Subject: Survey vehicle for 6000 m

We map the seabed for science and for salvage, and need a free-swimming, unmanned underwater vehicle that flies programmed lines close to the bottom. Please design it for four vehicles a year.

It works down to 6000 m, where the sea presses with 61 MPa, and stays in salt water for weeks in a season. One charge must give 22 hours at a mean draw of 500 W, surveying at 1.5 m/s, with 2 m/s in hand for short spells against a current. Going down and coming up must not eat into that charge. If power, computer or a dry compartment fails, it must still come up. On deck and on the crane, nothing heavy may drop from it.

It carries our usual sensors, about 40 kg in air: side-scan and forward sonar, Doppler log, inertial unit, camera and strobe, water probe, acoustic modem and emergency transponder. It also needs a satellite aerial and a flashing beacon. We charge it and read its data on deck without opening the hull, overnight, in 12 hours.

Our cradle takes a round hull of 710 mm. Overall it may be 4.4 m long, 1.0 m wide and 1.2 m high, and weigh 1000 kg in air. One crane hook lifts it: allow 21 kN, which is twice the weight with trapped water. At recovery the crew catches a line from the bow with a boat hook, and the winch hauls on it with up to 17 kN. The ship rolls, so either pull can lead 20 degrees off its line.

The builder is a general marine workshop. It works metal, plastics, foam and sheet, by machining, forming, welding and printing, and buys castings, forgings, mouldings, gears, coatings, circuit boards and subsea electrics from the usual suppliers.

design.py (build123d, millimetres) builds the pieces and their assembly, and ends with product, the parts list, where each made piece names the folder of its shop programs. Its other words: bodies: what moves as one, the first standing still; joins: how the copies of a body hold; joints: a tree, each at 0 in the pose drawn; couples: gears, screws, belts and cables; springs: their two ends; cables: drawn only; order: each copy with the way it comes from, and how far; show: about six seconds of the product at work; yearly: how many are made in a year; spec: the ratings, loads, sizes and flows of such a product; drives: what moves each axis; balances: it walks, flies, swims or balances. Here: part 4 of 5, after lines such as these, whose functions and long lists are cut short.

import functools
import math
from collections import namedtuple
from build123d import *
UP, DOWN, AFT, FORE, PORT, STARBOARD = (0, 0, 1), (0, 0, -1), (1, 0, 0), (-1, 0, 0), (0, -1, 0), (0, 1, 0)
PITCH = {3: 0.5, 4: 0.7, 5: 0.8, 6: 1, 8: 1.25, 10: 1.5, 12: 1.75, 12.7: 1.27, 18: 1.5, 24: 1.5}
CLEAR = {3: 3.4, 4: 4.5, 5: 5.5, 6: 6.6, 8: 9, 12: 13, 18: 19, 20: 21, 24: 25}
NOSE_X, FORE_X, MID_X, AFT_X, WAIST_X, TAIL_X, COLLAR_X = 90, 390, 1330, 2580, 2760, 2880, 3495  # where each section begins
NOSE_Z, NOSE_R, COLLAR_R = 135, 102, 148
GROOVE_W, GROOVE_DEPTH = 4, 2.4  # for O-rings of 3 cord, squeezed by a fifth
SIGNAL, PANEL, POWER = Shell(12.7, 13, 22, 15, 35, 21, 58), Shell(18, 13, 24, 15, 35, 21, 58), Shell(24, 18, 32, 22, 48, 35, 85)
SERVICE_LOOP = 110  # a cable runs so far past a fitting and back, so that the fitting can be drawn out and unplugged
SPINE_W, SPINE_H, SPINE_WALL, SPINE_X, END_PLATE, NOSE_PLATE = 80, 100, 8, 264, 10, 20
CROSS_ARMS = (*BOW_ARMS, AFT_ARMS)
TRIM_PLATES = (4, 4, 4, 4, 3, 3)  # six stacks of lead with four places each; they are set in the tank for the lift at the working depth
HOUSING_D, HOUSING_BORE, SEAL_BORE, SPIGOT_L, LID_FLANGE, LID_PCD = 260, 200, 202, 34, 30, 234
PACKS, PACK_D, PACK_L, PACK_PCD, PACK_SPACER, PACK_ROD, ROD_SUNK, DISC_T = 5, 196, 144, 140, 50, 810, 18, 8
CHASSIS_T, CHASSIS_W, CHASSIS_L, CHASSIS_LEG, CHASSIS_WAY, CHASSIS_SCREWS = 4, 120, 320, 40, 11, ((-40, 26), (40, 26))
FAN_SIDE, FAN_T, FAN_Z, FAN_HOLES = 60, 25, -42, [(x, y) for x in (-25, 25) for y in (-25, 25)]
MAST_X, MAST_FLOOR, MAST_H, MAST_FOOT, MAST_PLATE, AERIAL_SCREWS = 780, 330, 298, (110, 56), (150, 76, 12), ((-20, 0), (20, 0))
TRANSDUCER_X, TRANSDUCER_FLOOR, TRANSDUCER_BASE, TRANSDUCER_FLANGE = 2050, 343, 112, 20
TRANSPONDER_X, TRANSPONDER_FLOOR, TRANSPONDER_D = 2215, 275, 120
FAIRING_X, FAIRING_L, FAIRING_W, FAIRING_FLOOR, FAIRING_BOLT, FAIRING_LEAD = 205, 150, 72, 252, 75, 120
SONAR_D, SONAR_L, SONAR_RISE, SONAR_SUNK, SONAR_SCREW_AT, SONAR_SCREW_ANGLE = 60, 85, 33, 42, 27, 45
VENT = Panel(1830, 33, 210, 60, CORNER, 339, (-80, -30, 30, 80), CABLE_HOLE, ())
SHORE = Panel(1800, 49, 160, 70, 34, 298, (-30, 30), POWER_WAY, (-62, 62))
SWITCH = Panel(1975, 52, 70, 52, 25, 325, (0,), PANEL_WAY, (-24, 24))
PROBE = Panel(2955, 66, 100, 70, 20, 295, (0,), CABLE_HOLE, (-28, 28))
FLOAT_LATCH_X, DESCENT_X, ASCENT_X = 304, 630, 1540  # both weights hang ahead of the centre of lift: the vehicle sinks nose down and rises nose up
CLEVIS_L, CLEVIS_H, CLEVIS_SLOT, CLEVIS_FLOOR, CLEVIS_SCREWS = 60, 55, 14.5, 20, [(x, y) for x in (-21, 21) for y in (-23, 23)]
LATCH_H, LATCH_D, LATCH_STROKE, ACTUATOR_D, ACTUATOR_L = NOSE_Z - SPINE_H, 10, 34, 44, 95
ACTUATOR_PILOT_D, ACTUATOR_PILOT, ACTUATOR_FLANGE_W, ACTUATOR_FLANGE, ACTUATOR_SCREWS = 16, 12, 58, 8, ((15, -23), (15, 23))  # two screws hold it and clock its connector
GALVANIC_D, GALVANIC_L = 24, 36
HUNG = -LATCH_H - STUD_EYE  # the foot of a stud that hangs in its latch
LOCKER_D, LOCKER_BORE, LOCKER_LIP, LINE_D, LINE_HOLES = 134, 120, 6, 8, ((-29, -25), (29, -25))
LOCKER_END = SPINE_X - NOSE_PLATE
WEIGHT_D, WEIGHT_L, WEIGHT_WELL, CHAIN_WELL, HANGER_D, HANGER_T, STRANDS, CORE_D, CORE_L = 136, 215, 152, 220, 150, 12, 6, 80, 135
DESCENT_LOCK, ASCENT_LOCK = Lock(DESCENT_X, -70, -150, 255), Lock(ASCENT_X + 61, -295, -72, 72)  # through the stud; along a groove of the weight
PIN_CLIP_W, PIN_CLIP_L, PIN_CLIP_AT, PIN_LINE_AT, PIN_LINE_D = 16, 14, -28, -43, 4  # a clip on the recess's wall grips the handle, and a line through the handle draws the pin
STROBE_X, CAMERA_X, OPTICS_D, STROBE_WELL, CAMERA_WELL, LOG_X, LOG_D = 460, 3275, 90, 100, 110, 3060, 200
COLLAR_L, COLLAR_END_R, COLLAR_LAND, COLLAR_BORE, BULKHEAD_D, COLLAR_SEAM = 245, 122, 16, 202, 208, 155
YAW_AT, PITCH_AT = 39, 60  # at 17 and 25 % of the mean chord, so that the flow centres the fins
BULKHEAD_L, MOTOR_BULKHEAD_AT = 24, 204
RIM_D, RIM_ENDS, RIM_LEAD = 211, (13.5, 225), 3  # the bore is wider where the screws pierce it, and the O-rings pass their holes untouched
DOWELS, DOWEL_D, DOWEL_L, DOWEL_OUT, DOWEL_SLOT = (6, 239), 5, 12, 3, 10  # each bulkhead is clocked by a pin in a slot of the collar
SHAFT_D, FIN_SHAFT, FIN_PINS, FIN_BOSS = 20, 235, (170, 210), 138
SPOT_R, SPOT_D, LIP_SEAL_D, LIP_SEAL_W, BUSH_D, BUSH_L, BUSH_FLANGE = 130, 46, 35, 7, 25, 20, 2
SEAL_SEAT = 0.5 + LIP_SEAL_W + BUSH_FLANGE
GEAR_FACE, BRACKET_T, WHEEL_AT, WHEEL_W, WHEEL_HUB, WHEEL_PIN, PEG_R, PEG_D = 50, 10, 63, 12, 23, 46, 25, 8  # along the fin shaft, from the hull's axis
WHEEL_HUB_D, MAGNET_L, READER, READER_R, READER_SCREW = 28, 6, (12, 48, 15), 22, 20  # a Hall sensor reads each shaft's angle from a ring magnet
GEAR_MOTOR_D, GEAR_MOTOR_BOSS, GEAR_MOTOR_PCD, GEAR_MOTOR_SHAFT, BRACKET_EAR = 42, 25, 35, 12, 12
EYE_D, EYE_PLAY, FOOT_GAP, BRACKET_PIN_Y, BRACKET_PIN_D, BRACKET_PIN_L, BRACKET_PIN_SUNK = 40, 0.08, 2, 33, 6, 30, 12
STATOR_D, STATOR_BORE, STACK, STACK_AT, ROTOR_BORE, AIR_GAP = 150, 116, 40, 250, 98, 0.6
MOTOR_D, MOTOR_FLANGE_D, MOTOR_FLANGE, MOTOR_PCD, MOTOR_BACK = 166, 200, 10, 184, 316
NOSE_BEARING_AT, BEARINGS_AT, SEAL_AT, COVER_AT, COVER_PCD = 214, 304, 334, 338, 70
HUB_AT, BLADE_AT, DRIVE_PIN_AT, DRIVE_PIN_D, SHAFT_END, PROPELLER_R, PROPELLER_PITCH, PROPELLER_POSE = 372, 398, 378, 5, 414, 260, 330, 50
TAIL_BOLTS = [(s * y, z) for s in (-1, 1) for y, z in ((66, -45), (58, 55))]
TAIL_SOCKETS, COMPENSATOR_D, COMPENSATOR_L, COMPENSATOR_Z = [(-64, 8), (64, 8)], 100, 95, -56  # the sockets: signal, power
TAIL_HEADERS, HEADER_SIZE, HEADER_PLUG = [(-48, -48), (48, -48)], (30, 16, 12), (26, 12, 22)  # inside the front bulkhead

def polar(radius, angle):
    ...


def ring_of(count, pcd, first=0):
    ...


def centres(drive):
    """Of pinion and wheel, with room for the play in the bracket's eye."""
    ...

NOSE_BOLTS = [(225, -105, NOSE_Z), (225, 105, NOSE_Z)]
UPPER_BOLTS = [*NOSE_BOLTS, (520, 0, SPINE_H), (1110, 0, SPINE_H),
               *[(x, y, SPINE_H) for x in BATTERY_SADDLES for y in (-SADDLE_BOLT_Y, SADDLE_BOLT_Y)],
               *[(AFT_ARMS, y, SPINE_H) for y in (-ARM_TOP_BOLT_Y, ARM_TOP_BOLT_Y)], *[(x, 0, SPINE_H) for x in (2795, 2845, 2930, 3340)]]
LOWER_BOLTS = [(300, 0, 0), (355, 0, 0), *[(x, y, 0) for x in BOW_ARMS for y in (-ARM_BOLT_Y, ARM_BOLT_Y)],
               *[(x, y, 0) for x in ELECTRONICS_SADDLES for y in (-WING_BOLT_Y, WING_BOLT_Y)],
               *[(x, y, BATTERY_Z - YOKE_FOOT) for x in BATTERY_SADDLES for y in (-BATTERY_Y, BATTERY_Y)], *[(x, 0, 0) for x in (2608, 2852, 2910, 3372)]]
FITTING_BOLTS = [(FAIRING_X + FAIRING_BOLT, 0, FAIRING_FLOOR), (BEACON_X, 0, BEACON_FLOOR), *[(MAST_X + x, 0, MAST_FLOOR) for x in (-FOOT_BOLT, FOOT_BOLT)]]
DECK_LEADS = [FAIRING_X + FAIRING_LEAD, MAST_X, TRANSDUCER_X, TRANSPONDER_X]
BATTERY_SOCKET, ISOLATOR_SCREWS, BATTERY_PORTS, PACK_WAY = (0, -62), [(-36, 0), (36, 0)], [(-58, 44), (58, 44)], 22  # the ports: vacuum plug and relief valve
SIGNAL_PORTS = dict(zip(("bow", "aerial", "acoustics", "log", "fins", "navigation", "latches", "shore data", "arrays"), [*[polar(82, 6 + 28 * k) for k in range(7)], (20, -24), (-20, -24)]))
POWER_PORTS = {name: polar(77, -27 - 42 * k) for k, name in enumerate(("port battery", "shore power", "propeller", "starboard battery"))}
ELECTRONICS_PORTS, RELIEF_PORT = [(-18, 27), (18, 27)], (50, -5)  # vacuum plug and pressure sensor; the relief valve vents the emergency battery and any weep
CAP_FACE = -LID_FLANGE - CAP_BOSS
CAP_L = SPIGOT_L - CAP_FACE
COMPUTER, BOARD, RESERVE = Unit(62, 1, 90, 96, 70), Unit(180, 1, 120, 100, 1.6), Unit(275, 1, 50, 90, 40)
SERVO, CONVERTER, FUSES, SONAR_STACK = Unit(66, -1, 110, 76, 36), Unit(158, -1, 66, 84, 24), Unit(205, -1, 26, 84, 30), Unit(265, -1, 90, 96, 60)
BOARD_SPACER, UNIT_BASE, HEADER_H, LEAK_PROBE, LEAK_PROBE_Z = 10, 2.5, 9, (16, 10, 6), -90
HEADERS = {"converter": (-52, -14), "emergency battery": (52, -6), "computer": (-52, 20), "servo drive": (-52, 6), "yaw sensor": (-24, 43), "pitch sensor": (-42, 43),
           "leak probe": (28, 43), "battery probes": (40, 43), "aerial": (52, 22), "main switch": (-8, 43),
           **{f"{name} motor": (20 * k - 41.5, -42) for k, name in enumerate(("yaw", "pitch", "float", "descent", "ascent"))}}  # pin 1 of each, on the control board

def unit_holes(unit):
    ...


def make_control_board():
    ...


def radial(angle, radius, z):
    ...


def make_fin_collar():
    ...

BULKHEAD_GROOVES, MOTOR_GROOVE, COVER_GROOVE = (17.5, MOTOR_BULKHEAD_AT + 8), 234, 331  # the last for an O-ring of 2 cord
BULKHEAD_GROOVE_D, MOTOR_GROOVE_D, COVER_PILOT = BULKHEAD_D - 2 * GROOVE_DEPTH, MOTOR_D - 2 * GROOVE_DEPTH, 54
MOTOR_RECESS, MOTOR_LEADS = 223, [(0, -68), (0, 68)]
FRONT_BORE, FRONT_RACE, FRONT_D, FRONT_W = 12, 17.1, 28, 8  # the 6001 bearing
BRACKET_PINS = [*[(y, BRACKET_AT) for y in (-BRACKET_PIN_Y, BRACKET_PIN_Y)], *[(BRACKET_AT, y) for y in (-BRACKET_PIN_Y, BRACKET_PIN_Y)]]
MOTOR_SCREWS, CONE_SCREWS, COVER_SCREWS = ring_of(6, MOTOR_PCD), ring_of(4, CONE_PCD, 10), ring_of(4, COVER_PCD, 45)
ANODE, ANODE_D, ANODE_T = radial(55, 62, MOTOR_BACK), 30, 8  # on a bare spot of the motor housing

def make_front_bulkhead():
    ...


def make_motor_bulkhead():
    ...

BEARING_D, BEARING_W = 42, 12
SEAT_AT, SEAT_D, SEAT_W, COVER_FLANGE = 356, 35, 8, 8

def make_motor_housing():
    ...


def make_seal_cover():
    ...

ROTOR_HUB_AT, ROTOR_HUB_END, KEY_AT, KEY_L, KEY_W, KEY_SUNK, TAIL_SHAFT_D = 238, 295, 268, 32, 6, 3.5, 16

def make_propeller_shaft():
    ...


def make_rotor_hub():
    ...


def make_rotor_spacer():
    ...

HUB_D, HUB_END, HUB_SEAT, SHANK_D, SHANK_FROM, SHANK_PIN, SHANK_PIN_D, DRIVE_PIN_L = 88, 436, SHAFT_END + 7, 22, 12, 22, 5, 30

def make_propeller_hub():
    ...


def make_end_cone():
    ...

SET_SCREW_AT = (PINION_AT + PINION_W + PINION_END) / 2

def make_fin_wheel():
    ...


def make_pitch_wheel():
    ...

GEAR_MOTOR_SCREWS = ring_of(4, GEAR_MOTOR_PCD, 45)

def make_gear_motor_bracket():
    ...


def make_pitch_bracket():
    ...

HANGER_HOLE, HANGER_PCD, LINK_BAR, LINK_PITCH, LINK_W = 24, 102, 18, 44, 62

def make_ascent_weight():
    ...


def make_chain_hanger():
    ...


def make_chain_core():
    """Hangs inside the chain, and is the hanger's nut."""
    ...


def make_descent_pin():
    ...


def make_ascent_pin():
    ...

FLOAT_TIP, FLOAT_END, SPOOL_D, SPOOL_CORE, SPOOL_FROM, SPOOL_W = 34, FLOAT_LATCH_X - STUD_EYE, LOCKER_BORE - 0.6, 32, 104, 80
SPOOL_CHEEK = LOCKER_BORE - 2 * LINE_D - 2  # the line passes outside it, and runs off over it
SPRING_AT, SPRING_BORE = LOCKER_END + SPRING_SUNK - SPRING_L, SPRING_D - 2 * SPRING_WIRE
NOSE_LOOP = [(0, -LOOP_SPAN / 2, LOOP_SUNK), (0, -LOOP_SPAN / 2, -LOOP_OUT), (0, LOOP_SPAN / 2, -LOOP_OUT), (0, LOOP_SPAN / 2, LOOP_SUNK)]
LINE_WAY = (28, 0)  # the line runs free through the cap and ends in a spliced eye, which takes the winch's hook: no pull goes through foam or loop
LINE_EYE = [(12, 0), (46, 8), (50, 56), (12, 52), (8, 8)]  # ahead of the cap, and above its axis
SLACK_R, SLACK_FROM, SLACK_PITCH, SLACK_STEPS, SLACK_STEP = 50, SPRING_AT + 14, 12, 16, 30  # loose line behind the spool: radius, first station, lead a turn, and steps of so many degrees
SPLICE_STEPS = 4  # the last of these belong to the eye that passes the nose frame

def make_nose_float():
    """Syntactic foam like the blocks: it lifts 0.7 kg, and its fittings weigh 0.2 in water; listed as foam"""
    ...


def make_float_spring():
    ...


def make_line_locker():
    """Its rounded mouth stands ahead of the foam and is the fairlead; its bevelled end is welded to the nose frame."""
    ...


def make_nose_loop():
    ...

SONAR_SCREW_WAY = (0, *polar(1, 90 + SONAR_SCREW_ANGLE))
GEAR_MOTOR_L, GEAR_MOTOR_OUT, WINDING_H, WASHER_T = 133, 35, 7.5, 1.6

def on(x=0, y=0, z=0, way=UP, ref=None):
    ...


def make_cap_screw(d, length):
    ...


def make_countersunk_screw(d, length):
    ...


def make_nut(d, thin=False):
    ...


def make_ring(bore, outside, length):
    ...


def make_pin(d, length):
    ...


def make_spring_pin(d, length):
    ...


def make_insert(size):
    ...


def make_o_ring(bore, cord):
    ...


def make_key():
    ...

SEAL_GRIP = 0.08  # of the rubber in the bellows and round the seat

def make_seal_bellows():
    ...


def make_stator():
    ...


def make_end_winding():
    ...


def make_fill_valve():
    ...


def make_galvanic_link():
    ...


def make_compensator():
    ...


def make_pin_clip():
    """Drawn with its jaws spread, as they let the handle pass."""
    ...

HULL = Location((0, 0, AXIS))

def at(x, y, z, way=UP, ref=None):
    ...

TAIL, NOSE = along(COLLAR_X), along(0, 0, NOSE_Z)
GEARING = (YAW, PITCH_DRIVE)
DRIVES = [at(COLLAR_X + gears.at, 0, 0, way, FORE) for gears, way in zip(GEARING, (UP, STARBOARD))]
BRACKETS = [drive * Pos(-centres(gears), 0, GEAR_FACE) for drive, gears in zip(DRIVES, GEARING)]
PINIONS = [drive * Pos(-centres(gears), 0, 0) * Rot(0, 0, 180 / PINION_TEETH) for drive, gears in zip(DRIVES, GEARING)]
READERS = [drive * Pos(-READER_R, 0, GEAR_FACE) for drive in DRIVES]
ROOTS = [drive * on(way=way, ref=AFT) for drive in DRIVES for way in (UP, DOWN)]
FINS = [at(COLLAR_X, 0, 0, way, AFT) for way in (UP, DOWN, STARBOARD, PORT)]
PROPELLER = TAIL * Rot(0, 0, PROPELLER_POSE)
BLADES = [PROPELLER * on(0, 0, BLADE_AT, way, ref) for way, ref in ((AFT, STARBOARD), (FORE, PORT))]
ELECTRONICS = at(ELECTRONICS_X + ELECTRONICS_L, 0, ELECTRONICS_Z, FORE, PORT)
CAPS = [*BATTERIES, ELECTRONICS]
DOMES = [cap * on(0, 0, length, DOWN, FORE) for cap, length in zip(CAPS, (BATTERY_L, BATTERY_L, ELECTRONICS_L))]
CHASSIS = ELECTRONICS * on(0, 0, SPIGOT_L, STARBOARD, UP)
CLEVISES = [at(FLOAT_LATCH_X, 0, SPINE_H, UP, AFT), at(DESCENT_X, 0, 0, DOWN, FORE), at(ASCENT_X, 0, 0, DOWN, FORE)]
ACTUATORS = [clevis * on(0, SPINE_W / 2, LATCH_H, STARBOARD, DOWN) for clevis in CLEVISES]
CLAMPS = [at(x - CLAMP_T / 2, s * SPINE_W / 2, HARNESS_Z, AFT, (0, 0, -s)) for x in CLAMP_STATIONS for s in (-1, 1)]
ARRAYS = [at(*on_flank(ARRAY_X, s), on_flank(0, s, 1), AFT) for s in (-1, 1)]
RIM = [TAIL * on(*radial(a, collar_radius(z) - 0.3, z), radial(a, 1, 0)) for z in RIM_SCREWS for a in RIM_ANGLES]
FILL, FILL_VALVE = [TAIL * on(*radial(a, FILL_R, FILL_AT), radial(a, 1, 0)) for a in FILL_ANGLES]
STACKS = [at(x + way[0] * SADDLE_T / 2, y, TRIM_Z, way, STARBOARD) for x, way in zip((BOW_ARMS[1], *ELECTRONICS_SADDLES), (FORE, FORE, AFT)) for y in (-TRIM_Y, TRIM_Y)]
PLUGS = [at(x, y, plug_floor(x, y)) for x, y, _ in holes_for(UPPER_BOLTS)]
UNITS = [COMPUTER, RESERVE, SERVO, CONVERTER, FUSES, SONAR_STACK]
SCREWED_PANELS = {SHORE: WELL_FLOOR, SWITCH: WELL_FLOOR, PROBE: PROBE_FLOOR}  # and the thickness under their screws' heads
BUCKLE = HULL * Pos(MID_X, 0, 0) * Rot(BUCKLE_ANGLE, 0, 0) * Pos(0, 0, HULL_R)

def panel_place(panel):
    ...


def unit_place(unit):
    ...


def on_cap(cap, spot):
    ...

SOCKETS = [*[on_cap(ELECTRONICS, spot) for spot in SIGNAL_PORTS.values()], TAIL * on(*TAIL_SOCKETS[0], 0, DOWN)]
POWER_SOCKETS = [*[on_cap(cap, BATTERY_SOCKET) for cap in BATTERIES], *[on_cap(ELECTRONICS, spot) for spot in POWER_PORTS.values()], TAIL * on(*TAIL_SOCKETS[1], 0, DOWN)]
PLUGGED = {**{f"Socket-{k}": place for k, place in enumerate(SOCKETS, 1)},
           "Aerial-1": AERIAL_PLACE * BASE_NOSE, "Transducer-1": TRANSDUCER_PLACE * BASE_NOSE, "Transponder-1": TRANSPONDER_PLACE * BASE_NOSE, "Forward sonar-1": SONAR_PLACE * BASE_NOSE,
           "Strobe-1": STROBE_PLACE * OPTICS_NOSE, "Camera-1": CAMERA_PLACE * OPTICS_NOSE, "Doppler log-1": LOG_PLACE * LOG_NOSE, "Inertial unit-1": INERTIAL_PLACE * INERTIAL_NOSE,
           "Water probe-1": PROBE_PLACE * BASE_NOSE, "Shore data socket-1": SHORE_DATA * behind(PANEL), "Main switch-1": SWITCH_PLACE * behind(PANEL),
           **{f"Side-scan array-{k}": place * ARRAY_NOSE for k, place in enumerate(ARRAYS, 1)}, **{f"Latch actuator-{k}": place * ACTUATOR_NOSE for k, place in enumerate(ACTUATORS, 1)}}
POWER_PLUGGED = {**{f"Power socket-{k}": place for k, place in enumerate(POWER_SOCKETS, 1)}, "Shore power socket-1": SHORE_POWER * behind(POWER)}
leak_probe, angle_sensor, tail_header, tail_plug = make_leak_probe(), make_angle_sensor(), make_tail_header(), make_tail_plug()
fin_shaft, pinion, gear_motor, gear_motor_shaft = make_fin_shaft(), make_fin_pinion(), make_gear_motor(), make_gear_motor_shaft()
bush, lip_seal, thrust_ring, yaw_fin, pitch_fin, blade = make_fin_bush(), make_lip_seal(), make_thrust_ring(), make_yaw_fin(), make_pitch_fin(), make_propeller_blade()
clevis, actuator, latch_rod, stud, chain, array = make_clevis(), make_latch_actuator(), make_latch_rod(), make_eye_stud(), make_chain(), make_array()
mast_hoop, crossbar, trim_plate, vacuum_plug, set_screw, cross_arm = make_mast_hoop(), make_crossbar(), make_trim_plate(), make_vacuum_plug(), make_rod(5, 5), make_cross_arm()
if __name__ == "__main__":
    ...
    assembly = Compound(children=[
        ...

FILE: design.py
        unit_place(BOARD) * Pos(0, 0, BOARD_SPACER) * make_control_board(),  # Control board-1
        *[unit_place(unit) * Pos(x, y, UNIT_BASE) * make_cap_screw(3, 6) for unit in UNITS for x, y in unit_holes(unit)],  # Unit screw
        *[unit_place(BOARD) * Pos(x, y, BOARD_SPACER + BOARD.height) * make_cap_screw(3, 6) for x, y in unit_holes(BOARD)],  # Unit screw

        TAIL * make_fin_collar(),  # Fin collar-1
        TAIL * make_front_bulkhead(),  # Front bulkhead-1
        TAIL * make_motor_bulkhead(),  # Motor bulkhead-1
        *[TAIL * Pos(0, 0, z + GROOVE_W / 2) * make_o_ring(BULKHEAD_GROOVE_D, 3) for z in BULKHEAD_GROOVES],  # Bulkhead O-ring
        *[place * make_countersunk_screw(6, 55) for place in RIM[:4]],  # Front rim screw
        *[place * make_countersunk_screw(6, 30) for place in RIM[4:]],  # Aft rim screw
        FILL * Pos(0, 0, 0.8) * make_cap_screw(8, 20),  # Fill screw-1
        FILL_VALVE * Pos(0, 0, 0.8) * make_fill_valve(),  # Fill valve-1
        *[place * Pos(0, 0, -0.2) * make_ring(8.2, 13, 1) for place in (FILL, FILL_VALVE)],  # Fill seal
        *[TAIL * on(0, RIM_D / 2 + DOWEL_OUT, z, PORT) * make_pin(DOWEL_D, DOWEL_L) for z in DOWELS],  # Bulkhead pin
        *[TAIL * Pos(x, y, BULKHEAD_L) * tail_header for x, y in TAIL_HEADERS],  # Tail header
        *[TAIL * Pos(x, y, BULKHEAD_L + 4) * tail_plug for x, y in TAIL_HEADERS],  # Tail plug
        TAIL * on(0, COMPENSATOR_Z, 0, DOWN) * make_compensator(),  # Compensator-1
        *[TAIL * on(x, y, -END_PLATE, DOWN) * make_cap_screw(8, 25) for x, y in TAIL_BOLTS],  # Tail bolt
        *[drive * fin_shaft for drive in DRIVES],  # Fin shaft
        DRIVES[0] * make_fin_wheel(),  # Fin wheel-1
        DRIVES[1] * make_pitch_wheel(),  # Pitch wheel-1
        *[drive * on(0, 0, WHEEL_AT - WHEEL_HUB, DOWN) * make_ring(SHAFT_D + 0.2, WHEEL_HUB_D, MAGNET_L) for drive in DRIVES],  # Ring magnet
        *[place * angle_sensor for place in READERS],  # Angle sensor
        *[place * on(0, y, -READER[2], DOWN) * make_cap_screw(3, 20) for place in READERS for y in (-READER_SCREW, READER_SCREW)],  # Sensor screw
        *[drive * on(-WHEEL_HUB_D / 2, 0, WHEEL_PIN, AFT) * make_spring_pin(6, WHEEL_HUB_D) for drive in DRIVES],  # Wheel pin
        *[drive * Pos(-PEG_R, 0, WHEEL_AT + WHEEL_W - 24) * make_spring_pin(PEG_D, 24) for drive in DRIVES],  # Stop peg
        BRACKETS[0] * make_gear_motor_bracket(),  # Gear motor bracket-1
        BRACKETS[1] * make_pitch_bracket(),  # Pitch bracket-1
        *[place * gear_motor for place in BRACKETS],  # Gear motor
        *[place * Pos(0, 0, GEAR_FACE) * gear_motor_shaft for place in PINIONS],  # Gear motor shaft
        *[place * pinion for place in PINIONS],  # Fin pinion
        *[place * on(0, GEAR_MOTOR_SHAFT / 2 + 5, SET_SCREW_AT, STARBOARD) * set_screw for place in PINIONS],  # Pinion screw
        *[place * Pos(x, y, BRACKET_T - 0.22) * make_countersunk_screw(4, 16) for place in BRACKETS for x, y in GEAR_MOTOR_SCREWS],  # Gear motor screw
        *[TAIL * on(x, y, MOTOR_BULKHEAD_AT + BRACKET_PIN_SUNK, DOWN) * make_pin(BRACKET_PIN_D, BRACKET_PIN_L) for x, y in BRACKET_PINS],  # Bracket pin
        *[root * Pos(0, 0, SPOT_R - SEAL_SEAT + BUSH_FLANGE - BUSH_L) * bush for root in ROOTS],  # Fin bush
        *[root * on(0, 0, SPOT_R - 0.5, DOWN) * lip_seal for root in ROOTS],  # Lip seal
        *[root * Pos(0, 0, SPOT_R) * thrust_ring for root in ROOTS],  # Thrust ring
        *[place * yaw_fin for place in FINS[:2]],  # Yaw fin
        *[place * pitch_fin for place in FINS[2:]],  # Pitch fin
        *[root * on(0, -15, z, STARBOARD) * make_spring_pin(6, 30) for root in ROOTS for z in FIN_PINS],  # Fin pin

        TAIL * make_motor_housing(),  # Motor housing-1
        TAIL * Pos(0, 0, MOTOR_GROOVE + GROOVE_W / 2) * make_o_ring(MOTOR_GROOVE_D, 3),  # Motor O-ring-1
        *[TAIL * Pos(x, y, COLLAR_L + MOTOR_FLANGE) * make_cap_screw(6, 20) for x, y in MOTOR_SCREWS],  # Motor screw
        TAIL * Pos(0, 0, STACK_AT) * make_stator(),  # Stator-1
        *[TAIL * Pos(0, 0, z) * make_end_winding() for z in (STACK_AT - WINDING_H, STACK_AT + STACK)],  # End winding
        PROPELLER * Pos(0, 0, STACK_AT - 2) * make_ring(ROTOR_BORE, STATOR_BORE - 2 * AIR_GAP, STACK + 4),  # Rotor-1
        PROPELLER * make_rotor_hub(),  # Rotor hub-1
        PROPELLER * make_propeller_shaft(),  # Propeller shaft-1
        PROPELLER * on(SHAFT_D / 2 - KEY_SUNK, 0, KEY_AT, AFT, UP) * make_key(),  # Rotor key-1
        PROPELLER * Pos(0, 0, ROTOR_HUB_END) * make_rotor_spacer(),  # Rotor spacer-1
        PROPELLER * on(0, 0, ROTOR_HUB_AT, DOWN) * make_nut(16, True),  # Rotor nut-1
        *[TAIL * Pos(0, 0, BEARINGS_AT + k * BEARING_W) * make_ring(SHAFT_D, 27, BEARING_W) for k in range(2)],  # Thrust bearing inner ring
        *[TAIL * Pos(0, 0, BEARINGS_AT + k * BEARING_W) * make_ring(27.1, BEARING_D, BEARING_W) for k in range(2)],  # Thrust bearing outer ring
        TAIL * Pos(0, 0, NOSE_BEARING_AT) * make_ring(FRONT_BORE, FRONT_RACE, FRONT_W),  # Front bearing inner ring-1
        TAIL * Pos(0, 0, NOSE_BEARING_AT) * make_ring(FRONT_RACE + 0.1, FRONT_D, FRONT_W),  # Front bearing outer ring-1
        PROPELLER * make_seal_bellows(),  # Seal bellows-1
        TAIL * Pos(0, 0, SEAT_AT) * make_ring(SHAFT_D + 1, SEAT_D + SEAL_GRIP, SEAT_W),  # Seal seat-1
        TAIL * make_seal_cover(),  # Seal cover-1
        TAIL * Pos(0, 0, COVER_GROOVE + 1.4) * make_o_ring(COVER_PILOT - 3.2, 2),  # Cover O-ring-1
        *[TAIL * Pos(x, y, COVER_AT + COVER_FLANGE) * make_cap_screw(5, 16) for x, y in COVER_SCREWS],  # Cover screw
        TAIL * Pos(*ANODE) * make_ring(CLEAR[5], ANODE_D, ANODE_T),  # Anode-1
        TAIL * Pos(*ANODE) * Pos(0, 0, ANODE_T) * make_cap_screw(5, 16),  # Anode screw-1
        TAIL * make_end_cone(),  # End cone-1
        *[TAIL * Pos(x, y, MOTOR_BACK + 7) * make_cap_screw(5, 16) for x, y in CONE_SCREWS],  # Cone screw
        PROPELLER * on(0, -DRIVE_PIN_L / 2, DRIVE_PIN_AT, STARBOARD) * make_pin(DRIVE_PIN_D, DRIVE_PIN_L),  # Drive pin-1
        PROPELLER * make_propeller_hub(),  # Propeller hub-1
        *[place * blade for place in BLADES],  # Propeller blade
        *[PROPELLER * Pos(x, 0, BLADE_AT - 20) * make_spring_pin(SHANK_PIN_D, 40) for x in (SHANK_PIN, -SHANK_PIN)],  # Blade pin
        PROPELLER * Pos(0, 0, HUB_SEAT) * make_ring(6.1, 9.9, 1.6),  # Hub lock washer-1
        PROPELLER * Pos(0, 0, HUB_SEAT + 1.6) * make_cap_screw(6, 20),  # Hub screw-1

        *[place * clevis for place in CLEVISES],  # Clevis
        *[place * Pos(x, y, CLEVIS_H) * make_cap_screw(6, 65) for place in CLEVISES for x, y in CLEVIS_SCREWS],  # Clevis screw
        *[place * actuator for place in ACTUATORS],  # Latch actuator
        *[place * latch_rod for place in ACTUATORS],  # Latch rod
        *[place * Pos(x, y, ACTUATOR_FLANGE) * make_cap_screw(5, 16) for place in ACTUATORS for x, y in ACTUATOR_SCREWS],  # Actuator screw
        *[place * stud for place in (at(FLOAT_END, 0, NOSE_Z, AFT, UP), at(DESCENT_X, 0, HUNG), at(ASCENT_X, 0, HUNG))],  # Eye stud
        at(ASCENT_X, 0, HUNG) * make_galvanic_link(),  # Galvanic link-1
        at(ASCENT_X, 0, HUNG - GALVANIC_L) * make_ascent_weight(),  # Ascent weight-1
        at(DESCENT_X, 0, HUNG - HANGER_T) * make_chain_hanger(),  # Chain hanger-1
        at(DESCENT_X, 0, HUNG - HANGER_T) * make_chain_core(),  # Chain core-1
        *[at(DESCENT_X, 0, HUNG) * Rot(0, 0, 360 * k / STRANDS) * Pos((HANGER_PCD + LINK_W - LINK_BAR) / 2, 0, 4.8) * chain for k in range(STRANDS)],  # Chain
        at(DESCENT_LOCK.x, 0, DESCENT_LOCK.z) * make_descent_pin(),  # Descent pin-1
        at(ASCENT_LOCK.x, 0, ASCENT_LOCK.z) * make_ascent_pin(),  # Ascent pin-1
        *[at(lock.x, lock.wall, lock.z + PIN_CLIP_AT, STARBOARD, AFT) * make_pin_clip() for lock in (DESCENT_LOCK, ASCENT_LOCK)],  # Pin clip
        NOSE * make_line_locker(),  # Line locker-1
        NOSE * Pos(0, 0, SPRING_AT) * make_float_spring(),  # Float spring-1
        NOSE * make_nose_float(),  # Nose float-1
        NOSE * on(0, 0, FLOAT_END, DOWN) * make_insert(12),  # Float insert-1
        NOSE * Pos(0, 0, FLOAT_TIP) * make_nose_loop(),  # Nose loop-1
        *[NOSE * Pos(0, y, SPOOL_FROM) * make_ring(6.4, 12, 1.6) for _, y, _ in NOSE_LOOP[::3]],  # Loop washer
        *[NOSE * Pos(0, y, SPOOL_FROM + 1.6) * make_nut(6) for _, y, _ in NOSE_LOOP[::3]],  # Loop nut
        NOSE * Pos(0, 0, SPOOL_FROM + 11) * make_ring(SPOOL_CORE, SPOOL_D - 5, SPOOL_W - 12),  # Recovery line-1
    ])


# ---------------------------------------------------------------- harness
LANE_Y, LANE_Z = (55, 66), (36, 47, 58, 69)
# What the sockets of the electronics housing lead to
BOARD_SOCKETS = {"fins": ("yaw motor", "pitch motor", "yaw sensor", "pitch sensor"), "latches": ("float motor", "descent motor", "ascent motor"), "aerial": ("aerial",),
                 "port battery": ("battery probes",), "starboard battery": ("battery probes",), "shore data": ("main switch",)}
UNIT_SOCKETS = {COMPUTER: ("bow", "aerial", "log", "navigation"), SERVO: ("port battery", "starboard battery", "propeller"),
                FUSES: ("shore power", "port battery", "starboard battery"), SONAR_STACK: ("acoustics", "arrays")}


def lead(d, *points, frame=HULL, finish="black rubber"):
    """A cable along straight runs, with a bend at each corner."""
    points = [(frame * Pos(*p)).position for p in points]
    through = []
    for k, (a, b) in enumerate(zip(points, points[1:])):
        way, back = (b - a).normalized(), min(3.5 * d, (b - a).length / 2)
        spots = [a + way * back * (k > 0), b - way * back * (k < len(points) - 2)]
        through += [["hull", [round(v, 1) for v in spot], [round(v, 3) for v in way]] for spot in spots[:1 + ((spots[1] - spots[0]).length > 1)]]
    return {"d": d, "finish": finish, "through": through}


def plug_tail(place, shell, *further):
    """Points on a plug's axis, from where its cable leaves it."""
    return [tuple((HULL.inverse() * place * Pos(0, 0, shell.plug_end + run)).position) for run in (0, *further)]


def from_plug(name, run):
    return plug_tail(on_cap(ELECTRONICS, {**SIGNAL_PORTS, **POWER_PORTS}[name]), POWER if name in POWER_PORTS else SIGNAL, run)


def to_plug(copy, *runs):
    return plug_tail(*((POWER_PLUGGED[copy], POWER) if copy in POWER_PLUGGED else (PLUGGED[copy], SIGNAL)), *runs)[::-1]


def trunk(d, name, side, lane, leaves, *rest):
    """From a plug of the electronics housing up to a lane beside the spine, and along it to the station where it leaves."""
    start = from_plug(name, 40 if name in POWER_PORTS else 22 + 7 * (7 - lane) * (leaves > MID_X))
    x, y, z = start[1][0], side * LANE_Y[lane // 4], LANE_Z[lane % 4]
    return lead(d, *start, (x, y, -22), (x, y, z), (leaves, y, z), *rest)


def to_mast(lane):
    return trunk(6, "aerial", -1, lane, MAST_X, (MAST_X, -LANE_Y[0], SPINE_H + 8), (MAST_X, 0, SPINE_H + 8), *to_plug("Aerial-1"))


def deck_loop(side, x, copy):
    """From a lane out over the battery housing and back, then up to the deck."""
    far, low, over = side * (LANE_Y[0] + SERVICE_LOOP), LANE_Z[2], SPINE_H + 8
    return [(x + 45, far, low), (x, far, low), (x, side * (SPINE_W / 2 - SPINE_WALL), over), (x, 0, over), *to_plug(copy)]


def to_deck(x, copy):
    return trunk(6, "acoustics", -1, 2, x + 45, *deck_loop(-1, x, copy))


def to_panel(name, lane, panel, x, copy, d=6, radius=140):
    way, beside = panel.x + x, polar(radius, 90 + panel.angle)
    return trunk(d, name, -1, lane, way + SERVICE_LOOP, (way + SERVICE_LOOP, *beside), (way, *beside), *to_plug(copy))


def to_optics(name, side, lane, leaves, copy):
    end, y = to_plug(copy, 22), side * LANE_Y[lane // 4]
    return trunk(5, name, side, lane, leaves, (leaves, y, end[0][2]), *[(end[0][0], y, end[0][2])] * (abs(leaves - end[0][0]) > 1), *end)


def to_latch(k):
    end = to_plug(f"Latch actuator-{k}", 24)
    return [(FORE_X - 20, LANE_Y[0], end[0][2]), *end] if k == 1 else end


def harness():
    tail_signal, tail_power = to_plug(f"Socket-{len(SOCKETS)}", 50), to_plug(f"Power socket-{len(POWER_SOCKETS)}", 50)
    cables = [lead(10, *from_plug(name, 40), *to_plug(f"Power socket-{k}", 40)) for k, name in enumerate(("port battery", "starboard battery"), 1)]
    cables += [trunk(11, "propeller", 1, 6, tail_power[0][0] - 90, *tail_power), trunk(8, "fins", -1, 7, tail_signal[0][0] - 90, *tail_signal)]
    cables += [trunk(5, "latches", 1, 3, leaves, *to_latch(k)) for k, leaves in enumerate((FORE_X + 20, DESCENT_X + 20, ASCENT_X - 20), 1)]
    cables += [lead(5, *reversed(deck_loop(1, TRANSPONDER_X, "Transponder-1")), (TRANSPONDER_X + 45, LANE_Y[0], LANE_Z[3]), (ASCENT_X + 20, LANE_Y[0], LANE_Z[3]), *to_latch(3)),
               lead(5, *reversed(deck_loop(1, TRANSPONDER_X, "Transponder-1")), (TRANSPONDER_X + 45, LANE_Y[0], LANE_Z[3]), (ASCENT_X + 60, LANE_Y[0], LANE_Z[3]), (ASCENT_X + 20, LANE_Y[0], 80),
                    *to_plug("Latch actuator-2", 35)),  # its branch runs above the other lanes
               trunk(6, "navigation", 1, 7, TAIL_X - 20, *to_plug("Inertial unit-1", 30)), to_optics("navigation", 1, 7, CAMERA_X - 95, "Camera-1"), to_optics("bow", -1, 1, STROBE_X + 135, "Strobe-1"),
               trunk(6, "log", -1, 3, LOG_X - 40, *to_plug("Doppler log-1", 21)), to_panel("log", 3, PROBE, 0, "Water probe-1"),
               trunk(6, "bow", -1, 1, FORE_X - 20, (FORE_X - 20, -LANE_Y[0], 175), (DECK_LEADS[0], 0, 175), *to_plug("Forward sonar-1", FAIRING_LEAD - SONAR_SUNK - SIGNAL.plug_end)),
               to_mast(3), to_deck(TRANSDUCER_X, "Transducer-1"), to_deck(TRANSPONDER_X, "Transponder-1"),
               to_panel("shore power", 4, SHORE, SHORE.holes[0], "Shore power socket-1", 9, 128), to_panel("shore data", 5, SHORE, SHORE.holes[1], "Shore data socket-1"), to_panel("shore data", 5, SWITCH, 0, "Main switch-1")]
    return [*cables, *[lead(6, *from_plug("arrays", 20), (MID_X + 140, s * 130, -110), (MID_X + 155, s * 200, -125), *to_plug(f"Side-scan array-{k}", 30)) for k, s in ((1, -1), (2, 1))]]


def line_ends():
    """The recovery line leaves its coil aft and lies slack in the locker, so that the spring pushes the float out before the coil has to pay off.
    It passes the two holes of the nose frame and is spliced into itself; its other end runs free through the cap, to a spliced eye."""
    first = math.degrees(math.atan2(*LINE_HOLES[0][::-1])) + SLACK_STEP * (SLACK_STEPS + 1)
    over_cheek = [radial(first, (SPOOL_CHEEK + LOCKER_BORE) / 4, z) for z in (SPOOL_FROM + SPOOL_W - 2, SLACK_FROM)]
    slack = [radial(first - SLACK_STEP * k, SLACK_R, SLACK_FROM + SLACK_PITCH * SLACK_STEP * k / 360) for k in range(1, SLACK_STEPS + 1)]
    out, back = [[(x, y, LOCKER_END - 14), (x, y, SPINE_X + 5)] for x, y in LINE_HOLES]
    end = lead(LINE_D, *over_cheek, *slack, *out, (0, *out[-1][1:]), *reversed(back), slack[-SPLICE_STEPS], frame=NOSE, finish="orange plastic")
    end["through"][0][0] = "float"
    eye = lead(LINE_D, (*LINE_WAY, SPOOL_FROM + 11), *[(LINE_WAY[0], up, FLOAT_TIP - ahead) for ahead, up in LINE_EYE], frame=NOSE, finish="grey plastic")
    eye["through"] = [["float", *spot[1:]] for spot in eye["through"]]
    return [end, eye]


def wire(frame, d, *points):
    """Twisted cores with PTFE insulation; all but the leads of fan and emergency battery are drawn as one strand"""
    return lead(d, *points, frame=frame, finish="red plastic")


def battery_wiring(cap):
    (x, y), face, back = BATTERY_SOCKET, SPIGOT_L + PACK_SPACER, POWER.shank + CAP_FACE
    wires = [wire(cap, 6, (x, y, back), (x, y, SPIGOT_L + 20), (x, -25, SPIGOT_L + 20)), wire(cap, 4, (x + 7, y, back), (x + 7, y, SPIGOT_L + 14), (x + 7, -25, SPIGOT_L + 14)),  # load and charge
             wire(cap, 2, (x, y - 6, back), (x, y - 6, SPIGOT_L + 14), (x, LEAK_PROBE_Z, SPIGOT_L + 14), (x, LEAK_PROBE_Z, SPIGOT_L + LEAK_PROBE[2]))]
    for k, (dx, dy) in enumerate(ring_of(PACKS, PACK_WAY / 2)):
        middle = face + (k + 0.5) * PACK_L
        wires.append(wire(cap, 4, (x + dx, -25, SPIGOT_L + 36), (x + dx, y + dy, SPIGOT_L + 36), (x + dx, y + dy, middle), (x + 2 * dx, y + 2 * dy, middle + 25)))
    return wires


def tail_wiring():
    """The sockets are wired to the headers. The leads of motors and sensors lie in a loop, long enough to be plugged in outside the collar."""
    wires = [wire(TAIL, d, (x, y, shell.shank), (x, y, BULKHEAD_L + 8), (u, v + 30, BULKHEAD_L + 8), (u, v + HEADER_SIZE[1] / 2, BULKHEAD_L + 8))
             for d, shell, (x, y), (u, v) in zip((5, 8), (SIGNAL, POWER), TAIL_SOCKETS, TAIL_HEADERS)]
    signal, power = [[(u, v, BULKHEAD_L + 4 + HEADER_PLUG[2]), (u, v, 185), (0.6 * u, 1.7 * v, 185), (0.6 * u, 1.7 * v, 75), (0.75 * u, 0.7 * v, 75)] for u, v in TAIL_HEADERS]
    yaw, pitch, back = *[gears.at + centres(gears) for gears in GEARING], GEAR_FACE - GEAR_MOTOR_L
    return [*wires, wire(TAIL, 8, *power, (36, -34, 150), (*MOTOR_LEADS[0], 170), (*MOTOR_LEADS[0], STACK_AT - WINDING_H)),
            wire(TAIL, 3, *signal, (-36, -70, yaw), (-20, back + 8, yaw)), wire(TAIL, 3, *signal, (back + 8, -40, pitch), (back + 8, -20, pitch)),
            wire(TAIL, 3, *signal, (-36, -20, 88), (-45, GEAR_FACE - 8, 88), (-45, GEAR_FACE - 8, YAW_AT + READER_R), (-READER[1] / 2, GEAR_FACE - 8, YAW_AT + READER_R)),
            wire(TAIL, 3, *signal, (-36, -20, 114), (-36, 34, 114), (-36, 34, 124), (GEAR_FACE - 8, 40, 124), (GEAR_FACE - 8, 40, PITCH_AT + READER_R), (GEAR_FACE - 8, READER[1] / 2, PITCH_AT + READER_R))]

def to_board(header, *points, beside_pin=0):
    """From the last of the points across to a header of the control board, and down onto it."""
    x, y = BOARD.at + HEADERS[header][0], HEADERS[header][1] + beside_pin
    _, beside, height = points[-1]
    across = [(x, beside, height)] * (abs(beside - y) > 15)
    return wire(CHASSIS, 3, *points, *across, (x, y, height), (x, y, CHASSIS_T + BOARD_SPACER + HEADER_H))


def behind_port(name):
    shell = POWER if name in POWER_PORTS else SIGNAL
    y, z = {**SIGNAL_PORTS, **POWER_PORTS}[name]
    return [(shell.shank - CAP_L, y, z), (8, y, z)]


def electronics_wiring():
    wires = []
    for name, headers in BOARD_SOCKETS.items():
        start = behind_port(name)
        _, y, z = start[1]
        beside = [] if z > COMPUTER.height + 6 else [(12, math.copysign(max(abs(y), 66), y), z)]
        wires += [to_board(header, *start, *beside, (20, [*start, *beside][-1][1], (z + 2 * k) if not beside else 45 + 3 * k)) for k, header in enumerate(headers)]
    for unit, names in UNIT_SOCKETS.items():
        for k, name in enumerate(names):
            start, x, top = behind_port(name), unit.at + 7 * (k - 1), unit.side * unit.height + (unit.side > 0) * CHASSIS_T
            _, y, z = start[1]
            level = unit.side * max(unit.side * z, 30 if abs(y) > 45 else abs(top) + 10) - 10 * (unit is FUSES and k > 0)
            if unit is SONAR_STACK:  # past the tray's edge, and beside the other units
                y = math.copysign(68, y)
                run = [(12, y, z), (20, y, -30 - 8 * k), (x, y, -30 - 8 * k), (x, math.copysign(unit.width / 2 - 14, y), -30 - 8 * k)]
            else:
                run = [(20, y, level), (x, y, level), (x, math.copysign(unit.width / 2 - 8 - 6 * (unit is COMPUTER), y), top - unit.side * 8) if abs(y) > 45 else (x, y, top)]
            wires.append(wire(CHASSIS, 6 if name in POWER_PORTS else 3, *start, *run))
    round_tray = lambda unit, s: [(unit.at + 20, s * (unit.width / 2 - 8 - 6 * (unit is SONAR_STACK)), -18), (unit.at + 20, s * 68, -18), (unit.at + 20, s * 68, 34)]
    to_computer = lambda x, *points: wire(CHASSIS, 3, *points, (COMPUTER.at + x, points[-1][1], 34), (COMPUTER.at + x, math.copysign(COMPUTER.width / 2 - 14, points[-1][1]), 34))
    outward = lambda name, y: [*behind_port(name), (8, y, -12), (14, y, 34)]
    shore, (y, z) = behind_port("shore data"), ELECTRONICS_PORTS[1]
    wires += [to_computer(30, *round_tray(CONVERTER, -1)), to_computer(10, *round_tray(SERVO, -1)), to_computer(30, *round_tray(SONAR_STACK, 1)),
              to_computer(-20, *outward("shore data", 72)), to_computer(-10, *outward("port battery", 76)), to_computer(-10, *outward("starboard battery", -76)),
              wire(CHASSIS, 3, (SIGNAL.shank - CAP_L, y, z), (COMPUTER.at - COMPUTER.length / 2 + 8, y, z)),
              *[wire(CHASSIS, 2, *shore, *reversed(behind_port(name))) for name in ("port battery", "starboard battery")],
              wire(CHASSIS, 6, (SERVO.at + 40, -10, -SERVO.height), (SERVO.at + 40, -10, -52), (FUSES.at, -10, -52), (FUSES.at, -10, -FUSES.height)),
              wire(CHASSIS, 4, (FUSES.at, 8, -FUSES.height), (FUSES.at, 8, -44), (CONVERTER.at + 15, 8, -44), (CONVERTER.at + 15, 8, -CONVERTER.height)),
              wire(CHASSIS, 4, (CONVERTER.at + 15, -24, -CONVERTER.height), (CONVERTER.at + 15, -24, -40), (SONAR_STACK.at - SONAR_STACK.length / 2 + 8, -24, -46)),
              *[wire(CHASSIS, 2, (CONVERTER.at, y, -CONVERTER.height), (CONVERTER.at, y, -70), (CHASSIS_L - 6, y, -70), (CHASSIS_L - 6, y, FAN_Z), (CHASSIS_L + DISC_T, y, FAN_Z)) for y in (-1.5, 1.5)]]
    return [*wires, to_board("computer", (COMPUTER.at + 37, HEADERS["computer"][1], 48)),
            *[to_board("emergency battery", (RESERVE.at - RESERVE.length / 2, HEADERS["emergency battery"][1] + pin, 40), beside_pin=pin) for pin in (0, 4)],
            to_board("converter", *round_tray(CONVERTER, -1)), to_board("servo drive", *round_tray(SERVO, 1)),
            to_board("leak probe", (LEAK_PROBE[2], 0, LEAK_PROBE_Z), (30, 0, LEAK_PROBE_Z), (50, 72, -60), (BOARD.at, 72, -60), (BOARD.at, 72, 36))]


# ---------------------------------------------------------------- product
def made(names, material, finish, **more):
    return {name: {"folder": name.lower().replace(" ", "_"), "material": material, "finish": finish, **more} for name in names.split(", ")}


def stainless(**parts):
    return {name.replace("_", " "): {"bought": size, "material": "stainless steel 316", "finish": "stainless steel"} for name, size in parts.items()}


def bought(what, material, finish, grams, *threads):
    return {"bought": what, "material": material, "finish": finish, "grams": grams, **({"threads": list(threads)} if threads else {})}


def thread(male, d, start, end, x=0, y=0):
    return {"male": male, "d": d, "pitch": PITCH[d], "from": [x, y, start], "to": [x, y, end]}


def rubber(size):
    return {"bought": size, "material": "rubber NBR", "finish": "black rubber"}


def each(name, first, last=None):
    return [f"{name}-{k}" for k in range(first, (last or first) + 1)]


def put(names, way=None, travel=60, **more):
    names = [names] if isinstance(names, str) else names
    if isinstance(way, Location):
        way = [round(v, 4) for v in way.z_axis.direction]
    return {"put": names, **({"from": list(way), "travel": travel} if way else {}), **more}


def group(name, steps, way, travel):
    return [{"group": name, "steps": steps}, put("@" + name, way, travel)]


def stretched(*names):
    return [put(name, in_place="opened") for name in names]


def bolted(bolts, way, start=0, end=COLLAR_X):
    every = UPPER_BOLTS + LOWER_BOLTS + FITTING_BOLTS
    numbers = [every.index(bolt) + 1 for bolt in bolts if start < bolt[0] < end]
    screws = [f"Nose bolt-{k}" if k <= len(NOSE_BOLTS) else f"Block bolt-{k - len(NOSE_BOLTS)}" for k in numbers]
    return [put([f"Bolt sleeve-{k}" for k in numbers], way, 380), put(screws, way, 380)]


def plug_of(copy):
    return f"Cable plug-{list(PLUGGED).index(copy) + 1}" if copy in PLUGGED else f"Power plug-{list(POWER_PLUGGED).index(copy) + 1}"


def plug_in(*copies):
    return [put(plug_of(copy), {**PLUGGED, **POWER_PLUGGED}[copy], 30 if copy in PLUGGED else 40) for copy in copies]


def with_plug(names, way, travel):
    """A unit takes its plug, whose cable has been drawn through the way, and is then set in place."""
    return group(f"{names[0]} and plug".lower(), [put(names), *plug_in(names[0])], way, travel)


def guard(k, first, second, bars):
    four = lambda name: each(name, 4 * k + 1, 4 * k + 4)
    return [put(four("Small insert"), UP), *group(f"guard {k + 1}", [put(first), put(bars, STARBOARD), put(second, STARBOARD), put(four("Guard foot"), DOWN)], UP, 350), put(four("Guard screw"), UP)]


def screwed_panel(panel, name, steps):
    k, outward = list(SCREWED_PANELS).index(panel), panel_place(panel)
    return [put(each("Panel insert", 2 * k + 1, 2 * k + 2), outward, 90), *group(name, steps, outward, 170), put(each("Panel screw", 2 * k + 1, 2 * k + 2), outward, 90)]


def panel_steps(panel, well, fittings, nuts):
    return screwed_panel(panel, well.lower(), [put(well), put(fittings, panel_place(panel), 130), put(nuts, panel_place(panel) * on(way=DOWN)), *plug_in(*fittings)])


def lid_steps(name, k):
    outward = (CAPS + DOMES)[k] * on(way=DOWN)
    return [put(name), *stretched(*each("Back-up ring", 2 * k + 1, 2 * k + 2), *each("Lid O-ring", 2 * k + 1, 2 * k + 2)), put(f"Lid anode-{k + 1}", outward), put(f"Lid anode screw-{k + 1}", outward)]


def closed(k, tube):
    return [put(tube, CAPS[k], 900), put(each("Lid screw", 6 * k + 1, 6 * k + 6), CAPS[k] * on(way=DOWN), 130), *group(f"dome {k + 1}", lid_steps(f"Housing dome-{k + 1}", k + 3), CAPS[k], 60),
            put(each("Lid screw", 6 * k + 19, 6 * k + 24), CAPS[k], 170), *stretched(*each("Saddle liner", 2 * k + 1, 2 * k + 2))]


def battery_steps(k):
    three = lambda name: each(name, 3 * k + 1, 3 * k + 3)
    return [*lid_steps(f"Battery cap-{k + 1}", k), put([f"{name}-{k + 1}" for name in ("Power socket", "Vacuum plug", "Relief valve")], FORE), put([f"Isolator-{k + 1}", f"Leak probe-{k + 1}"], AFT),
            put(each("Isolator screw", 2 * k + 1, 2 * k + 2), AFT), put(three("Pack rod"), AFT), put(three("Pack spacer"), AFT, 800),
            *[put(name, AFT, 800) for name in each("Battery pack", PACKS * k + 1, PACKS * k + PACKS)], put(f"Rack disc-{k + 1}", AFT), put(three("Pack nut"), AFT), *closed(k, f"Battery tube-{k + 1}")]


def electronics_steps():
    names = ("Computer-1", "Emergency battery-1", "Servo drive-1", "Converter-1", "Fuse block-1", "Sonar electronics-1")
    return [*lid_steps("Electronics cap-1", 2), put(["Vacuum plug-3", "Relief valve-3", "Pressure sensor-1"], AFT), put(each("Socket", 1, len(SIGNAL_PORTS)), AFT), put(each("Power socket", 3, 6), AFT), put(["Leak probe-3", "Chassis-1"], FORE),
            put([*each("Chassis screw", 1, 2), "Cable bush-1"], FORE), put("Rack disc-3", FORE), put(each("Disc screw", 1, 2), FORE), put(each("Disc nut", 1, 2), AFT),
            put("Fan-1", FORE), put(each("Fan screw", 1, 4), FORE), put(each("Fan nut", 1, 4), AFT),
            *[step for k, (name, unit) in enumerate(zip(names, UNITS)) for step in (put(name, unit_place(unit)), put(each("Unit screw", 4 * k + 1, 4 * k + 4), unit_place(unit), 90))],
            put(each("Board spacer", 1, 4), UP), put("Control board-1", UP), put(each("Unit screw", 4 * len(UNITS) + 1, 4 * len(UNITS) + 4), UP), *closed(2, "Electronics tube-1")]


def fin_drive_steps(k, way):
    inward = DRIVES[k] * on(way=DOWN)
    steps = [put(BRACKET_NAMES[k]), put(f"Angle sensor-{k + 1}", inward), put(each("Sensor screw", 2 * k + 1, 2 * k + 2), inward),
             put([f"Gear motor-{k + 1}", f"Gear motor shaft-{k + 1}"], inward), put(each("Gear motor screw", 4 * k + 1, 4 * k + 4), DRIVES[k]),
             put(f"Fin pinion-{k + 1}", DRIVES[k]), put(f"Pinion screw-{k + 1}", PINIONS[k] * on(way=STARBOARD), 20),
             *group(f"wheel {k + 1}", [put(WHEEL_NAMES[k]), put(f"Stop peg-{k + 1}", DRIVES[k])], DRIVES[k], 60), put(f"Ring magnet-{k + 1}", inward)]
    return [put(each("Bracket pin", 2 * k + 1, 2 * k + 2), way), *group(f"fin drive {k + 1}", steps, way, 60)]


def motor_steps():
    shaft = [put("Propeller shaft-1"), *[put([f"Thrust bearing inner ring-{k}", f"Thrust bearing outer ring-{k}"], FORE, 130) for k in (2, 1)], put("Rotor spacer-1", FORE, 110), put("Rotor key-1", PROPELLER * on(way=AFT), 15)]
    return [put("Motor housing-1"), *stretched("Motor O-ring-1"), put(["Stator-1", *each("End winding", 1, 2)], FORE, 90), *group("shaft", shaft, AFT, 140),
            *group("rotor", [put("Rotor hub-1"), put("Rotor-1", FORE)], FORE, 100), put("Rotor nut-1", FORE), put(["Front bearing inner ring-1", "Front bearing outer ring-1"], FORE),
            put("Seal bellows-1", AFT, 100), *group("seal cover", [put("Seal cover-1"), put("Seal seat-1", FORE), *stretched("Cover O-ring-1")], AFT, 100), put(each("Cover screw", 1, 4), AFT),
            put("Motor bulkhead-1", FORE), put(each("Motor screw", 1, 6), AFT, 90), put("Anode-1", AFT), put("Anode screw-1", AFT), *stretched("Bulkhead O-ring-2"), put("Bulkhead pin-2", UP),
            *fin_drive_steps(1, FORE), *fin_drive_steps(0, FORE)]


def tail_steps():
    shafts = [step for k in (1, 0) for step in (put(f"Fin shaft-{k + 1}", DRIVES[k], 400), put(f"Wheel pin-{k + 1}", FORE, 100))]
    rim = [put(name, place, 70) for name, place in zip(each("Front rim screw", 1, 4) + each("Aft rim screw", 1, 4), RIM)]
    bulkhead = [put("Front bulkhead-1"), *stretched("Bulkhead O-ring-1"), put("Bulkhead pin-1", UP), put([f"Socket-{len(SOCKETS)}", f"Power socket-{len(POWER_SOCKETS)}"], FORE), put("Compensator-1", FORE),
                put(each("Tail header", 1, 2), AFT), put(each("Tail plug", 1, 2), AFT)]
    return [put("Fin collar-1"), *[put(f"Fin bush-{k + 1}", root) for k, root in enumerate(ROOTS)], *group("motor", motor_steps(), AFT, 240), *rim[4:], *shafts,
            *[put(f"{name}-{k + 1}", root, 130) for name in ("Lip seal", "Thrust ring") for k, root in enumerate(ROOTS)], *group("front bulkhead", bulkhead, FORE, 110), *rim[:4],
            put("Fill seal-2", FILL_VALVE), put("Fill valve-1", FILL_VALVE), put("Fill seal-1", FILL), put("Fill screw-1", FILL)]


def order():
    retracted = lambda k: {"aside": {f"Latch rod-{k}": [0, LATCH_STROKE, 0]}}
    mast = [put("Mast-1"), put(each("Aerial insert", 1, 2), UP), *with_plug(["Aerial-1"], UP, 100), put(each("Aerial screw", 1, 2), UP), put(each("Threaded insert", 2, 3), DOWN)]
    fore = [put("Fore upper block-1"), *group("mast", mast, UP, 60), put(["Beacon-1", "Beacon lens-1"], UP), *bolted(FITTING_BOLTS, DOWN, FORE_X, MID_X), *guard(0, "Mast hoop-1", "Mast hoop-2", each("Crossbar", 1, 3))]
    mid = [put("Mid upper block-1"), put(each("Small insert", 9, 12), UP), *with_plug(["Transducer-1", "Transducer band-1"], UP, 90), put(each("Transducer screw", 1, 4), UP),
           put(each("Small insert", 21, 22), UP), *with_plug(["Transponder-1"], UP, 160), put(each("Transponder screw", 1, 2), UP, 130), *guard(1, "Port hoop-1", "Starboard hoop-1", each("Crossbar", 4, 5)), put("Vent grille-1", panel_place(VENT)),
           *panel_steps(SHORE, "Shore well-1", ["Shore power socket-1", "Shore data socket-1"], ["Power nut-1", "Panel nut-1"]), put(["Power dummy plug-1", "Dummy plug-1"], panel_place(SHORE)),
           *panel_steps(SWITCH, "Switch well-1", ["Main switch-1"], "Panel nut-2")]
    sonar = [put("Sonar fairing-1"), *with_plug(["Forward sonar-1"], FORE, 120), put("Sonar screw-1", SONAR_SCREW_WAY), put("Threaded insert-1", DOWN)]
    bow = [put("Nose upper block-1"), *group("forward sonar", sonar, UP, 90), *bolted(FITTING_BOLTS, DOWN, 0, FORE_X)]
    probe = [put("Probe window-1"), put("Water probe-1", panel_place(PROBE) * on(way=DOWN)), *plug_in("Water probe-1")]
    tail = [put("Tail upper block-1"), *screwed_panel(PROBE, "probe", probe)]
    belly = [put("Mid lower block-1"), *[step for k, place in enumerate(ARRAYS) for step in (put(each("Small insert", 4 * k + 13, 4 * k + 16), place), *with_plug([f"Side-scan array-{k + 1}"], place, 80),
                                                                                            *[put(each(name, 4 * k + 1, 4 * k + 4), place) for name in ("Array washer", "Array screw")])], put("Pin clip-2", STARBOARD)]
    propeller = [put("Propeller hub-1"), *[put(f"Propeller blade-{k + 1}", place) for k, place in enumerate(BLADES)], put(each("Blade pin", 1, 2), FORE)]
    nose_float = [put("Nose float-1"), put("Nose loop-1", FORE, 100), *[put(f"{name}-{k}", path=[[15, 0, 0], [0, y, 0]]) for name in ("Loop washer", "Loop nut") for k, y in ((1, -90), (2, 90))],
                  put("Float insert-1", AFT), put("Eye stud-1", AFT), put("Recovery line-1", in_place="wound")]
    trim_screws = each("Trim screw", 1, 8) + each("Short trim screw", 1, 4)
    trim = [step for k, stack in enumerate(STACKS) for step in (*[put(name, UP, 110) for name in each("Trim plate", sum(TRIM_PLATES[:k]) + 1, sum(TRIM_PLATES[:k + 1]))],
                                                                put(each("Trim washer", 2 * k + 1, 2 * k + 2), stack, 125), put(trim_screws[2 * k:2 * k + 2], stack, 125))]
    plugs = [step for k in range(1, len(PLUGS) + 1) for step in group(f"plug {k}", [put(f"Bolt plug-{k}"), *stretched(f"Plug O-ring-{k}")], UP, 60)]
    return [put("Spine-1"), put([*each("Battery saddle", 1, 2), *each("Electronics saddle", 1, 2), *each("Cross arm", 1, 2 * len(CROSS_ARMS))], DOWN, 130), put("Nose frame-1", FORE), put("Line locker-1", FORE), put("Tail frame-1", AFT),
            *[step for k, place in enumerate(CLEVISES) for step in (put(f"Clevis-{k + 1}", place), put(each("Clevis screw", 4 * k + 1, 4 * k + 4), place, 80), put([f"Latch actuator-{k + 1}", f"Latch rod-{k + 1}"], STARBOARD, 80),
                                                                    put(each("Actuator screw", 2 * k + 1, 2 * k + 2), STARBOARD, 110))],
            put(["Strobe-1", "Camera-1", "Navigation plate-1"], DOWN), put(each("Optics screw", 1, 4), DOWN, 230), put("Inertial unit-1", UP), put(each("Navigation screw", 1, 8), DOWN), put("Doppler log-1", DOWN), put(each("Navigation screw", 9, 12), UP, 120),
            *plug_in(*each("Latch actuator", 1, 3), "Strobe-1", "Camera-1", "Inertial unit-1", "Doppler log-1"),
            *group("tail", tail_steps(), AFT, 120), put(each("Tail bolt", 1, 4), FORE, 90), *plug_in(f"Socket-{len(SOCKETS)}", f"Power socket-{len(POWER_SOCKETS)}"),
            *[put(names, place * on(way=STARBOARD)) for k, place in enumerate(CLAMPS) for names in (f"Cable clamp-{k + 1}", each("Clamp screw", 2 * k + 1, 2 * k + 2))],
            *trim, *group("fore deck", fore, UP, 150), *group("mid deck", mid, UP, 150), put(["Aft upper block-1", "Waist upper block-1"], UP, 150), *group("tail deck", tail, UP, 180), *bolted(UPPER_BOLTS, UP, FORE_X),
            *group("bail", [put("Bail-1"), put("Bail spreader-1", STARBOARD), put("Bail pad-1", FORE), put("Bail pad-2", AFT)], UP, 400), put(each("Bail washer", 1, 2), DOWN), put(each("Bail nut", 1, 2), DOWN),
            *group("port battery", battery_steps(0), DOWN, 200), *group("starboard battery", battery_steps(1), DOWN, 200), *group("electronics", electronics_steps(), DOWN, 200),
            put(each("Yoke", 1, 6), DOWN, 170), put(each("Yoke screw", 1, 12), DOWN, 140), put(each("Power plug", 1, 2), FORE, 40), put([*each("Cable plug", 1, len(SIGNAL_PORTS)), *each("Power plug", 3, 6)], AFT, 40),
            *group("chin", [put("Nose lower block-1"), put(each("Threaded insert", 4, 5), UP)], DOWN, 220), *group("bow belly", [put("Bow lower block-1"), put("Pin clip-1", STARBOARD)], DOWN, 300), put("Fore lower block-1", DOWN, 340), *group("belly", belly, DOWN, 300), put("Aft lower block-1", DOWN, 120), put("Tail lower block-1", DOWN, 320),
            *bolted(LOWER_BOLTS, DOWN), *group("bow deck", bow, UP, 120), *bolted(UPPER_BOLTS, UP, 0, FORE_X), *plugs,
            put("End cone-1", AFT, 190), put(each("Cone screw", 1, 4), AFT),
            *[step for k, (name, root) in enumerate(zip(each("Yaw fin", 1, 2) + each("Pitch fin", 1, 2), ROOTS)) for step in (put(name, root, 120), put(each("Fin pin", 2 * k + 1, 2 * k + 2), root * on(way=STARBOARD)))],
            put("Drive pin-1", PROPELLER * on(way=STARBOARD)), *group("propeller", propeller, AFT, 60), put("Hub lock washer-1", AFT), put("Hub screw-1", AFT),
            put("Float spring-1", FORE, 180), {"group": "float", "steps": nose_float}, put("@float", FORE, 260, **retracted(1)),
            {"group": "descent weight", "steps": [put("Chain hanger-1"), put("Eye stud-2", UP), put("Chain core-1", DOWN), *[put(name, in_place="threaded") for name in each("Chain", 1, STRANDS)]]}, put("@descent weight", DOWN, 320, **retracted(2)),
            {"group": "ascent weight", "steps": [put("Ascent weight-1"), put("Galvanic link-1", UP), put("Eye stud-3", UP)]}, put("@ascent weight", DOWN, 360, **retracted(3)),
            *[put(f"{name.capitalize()}-1", STARBOARD, travel) for name, travel in SAFETY_PINS.items()], put("Buckle-1", BUCKLE), put("Strap-1", in_place="threaded")]
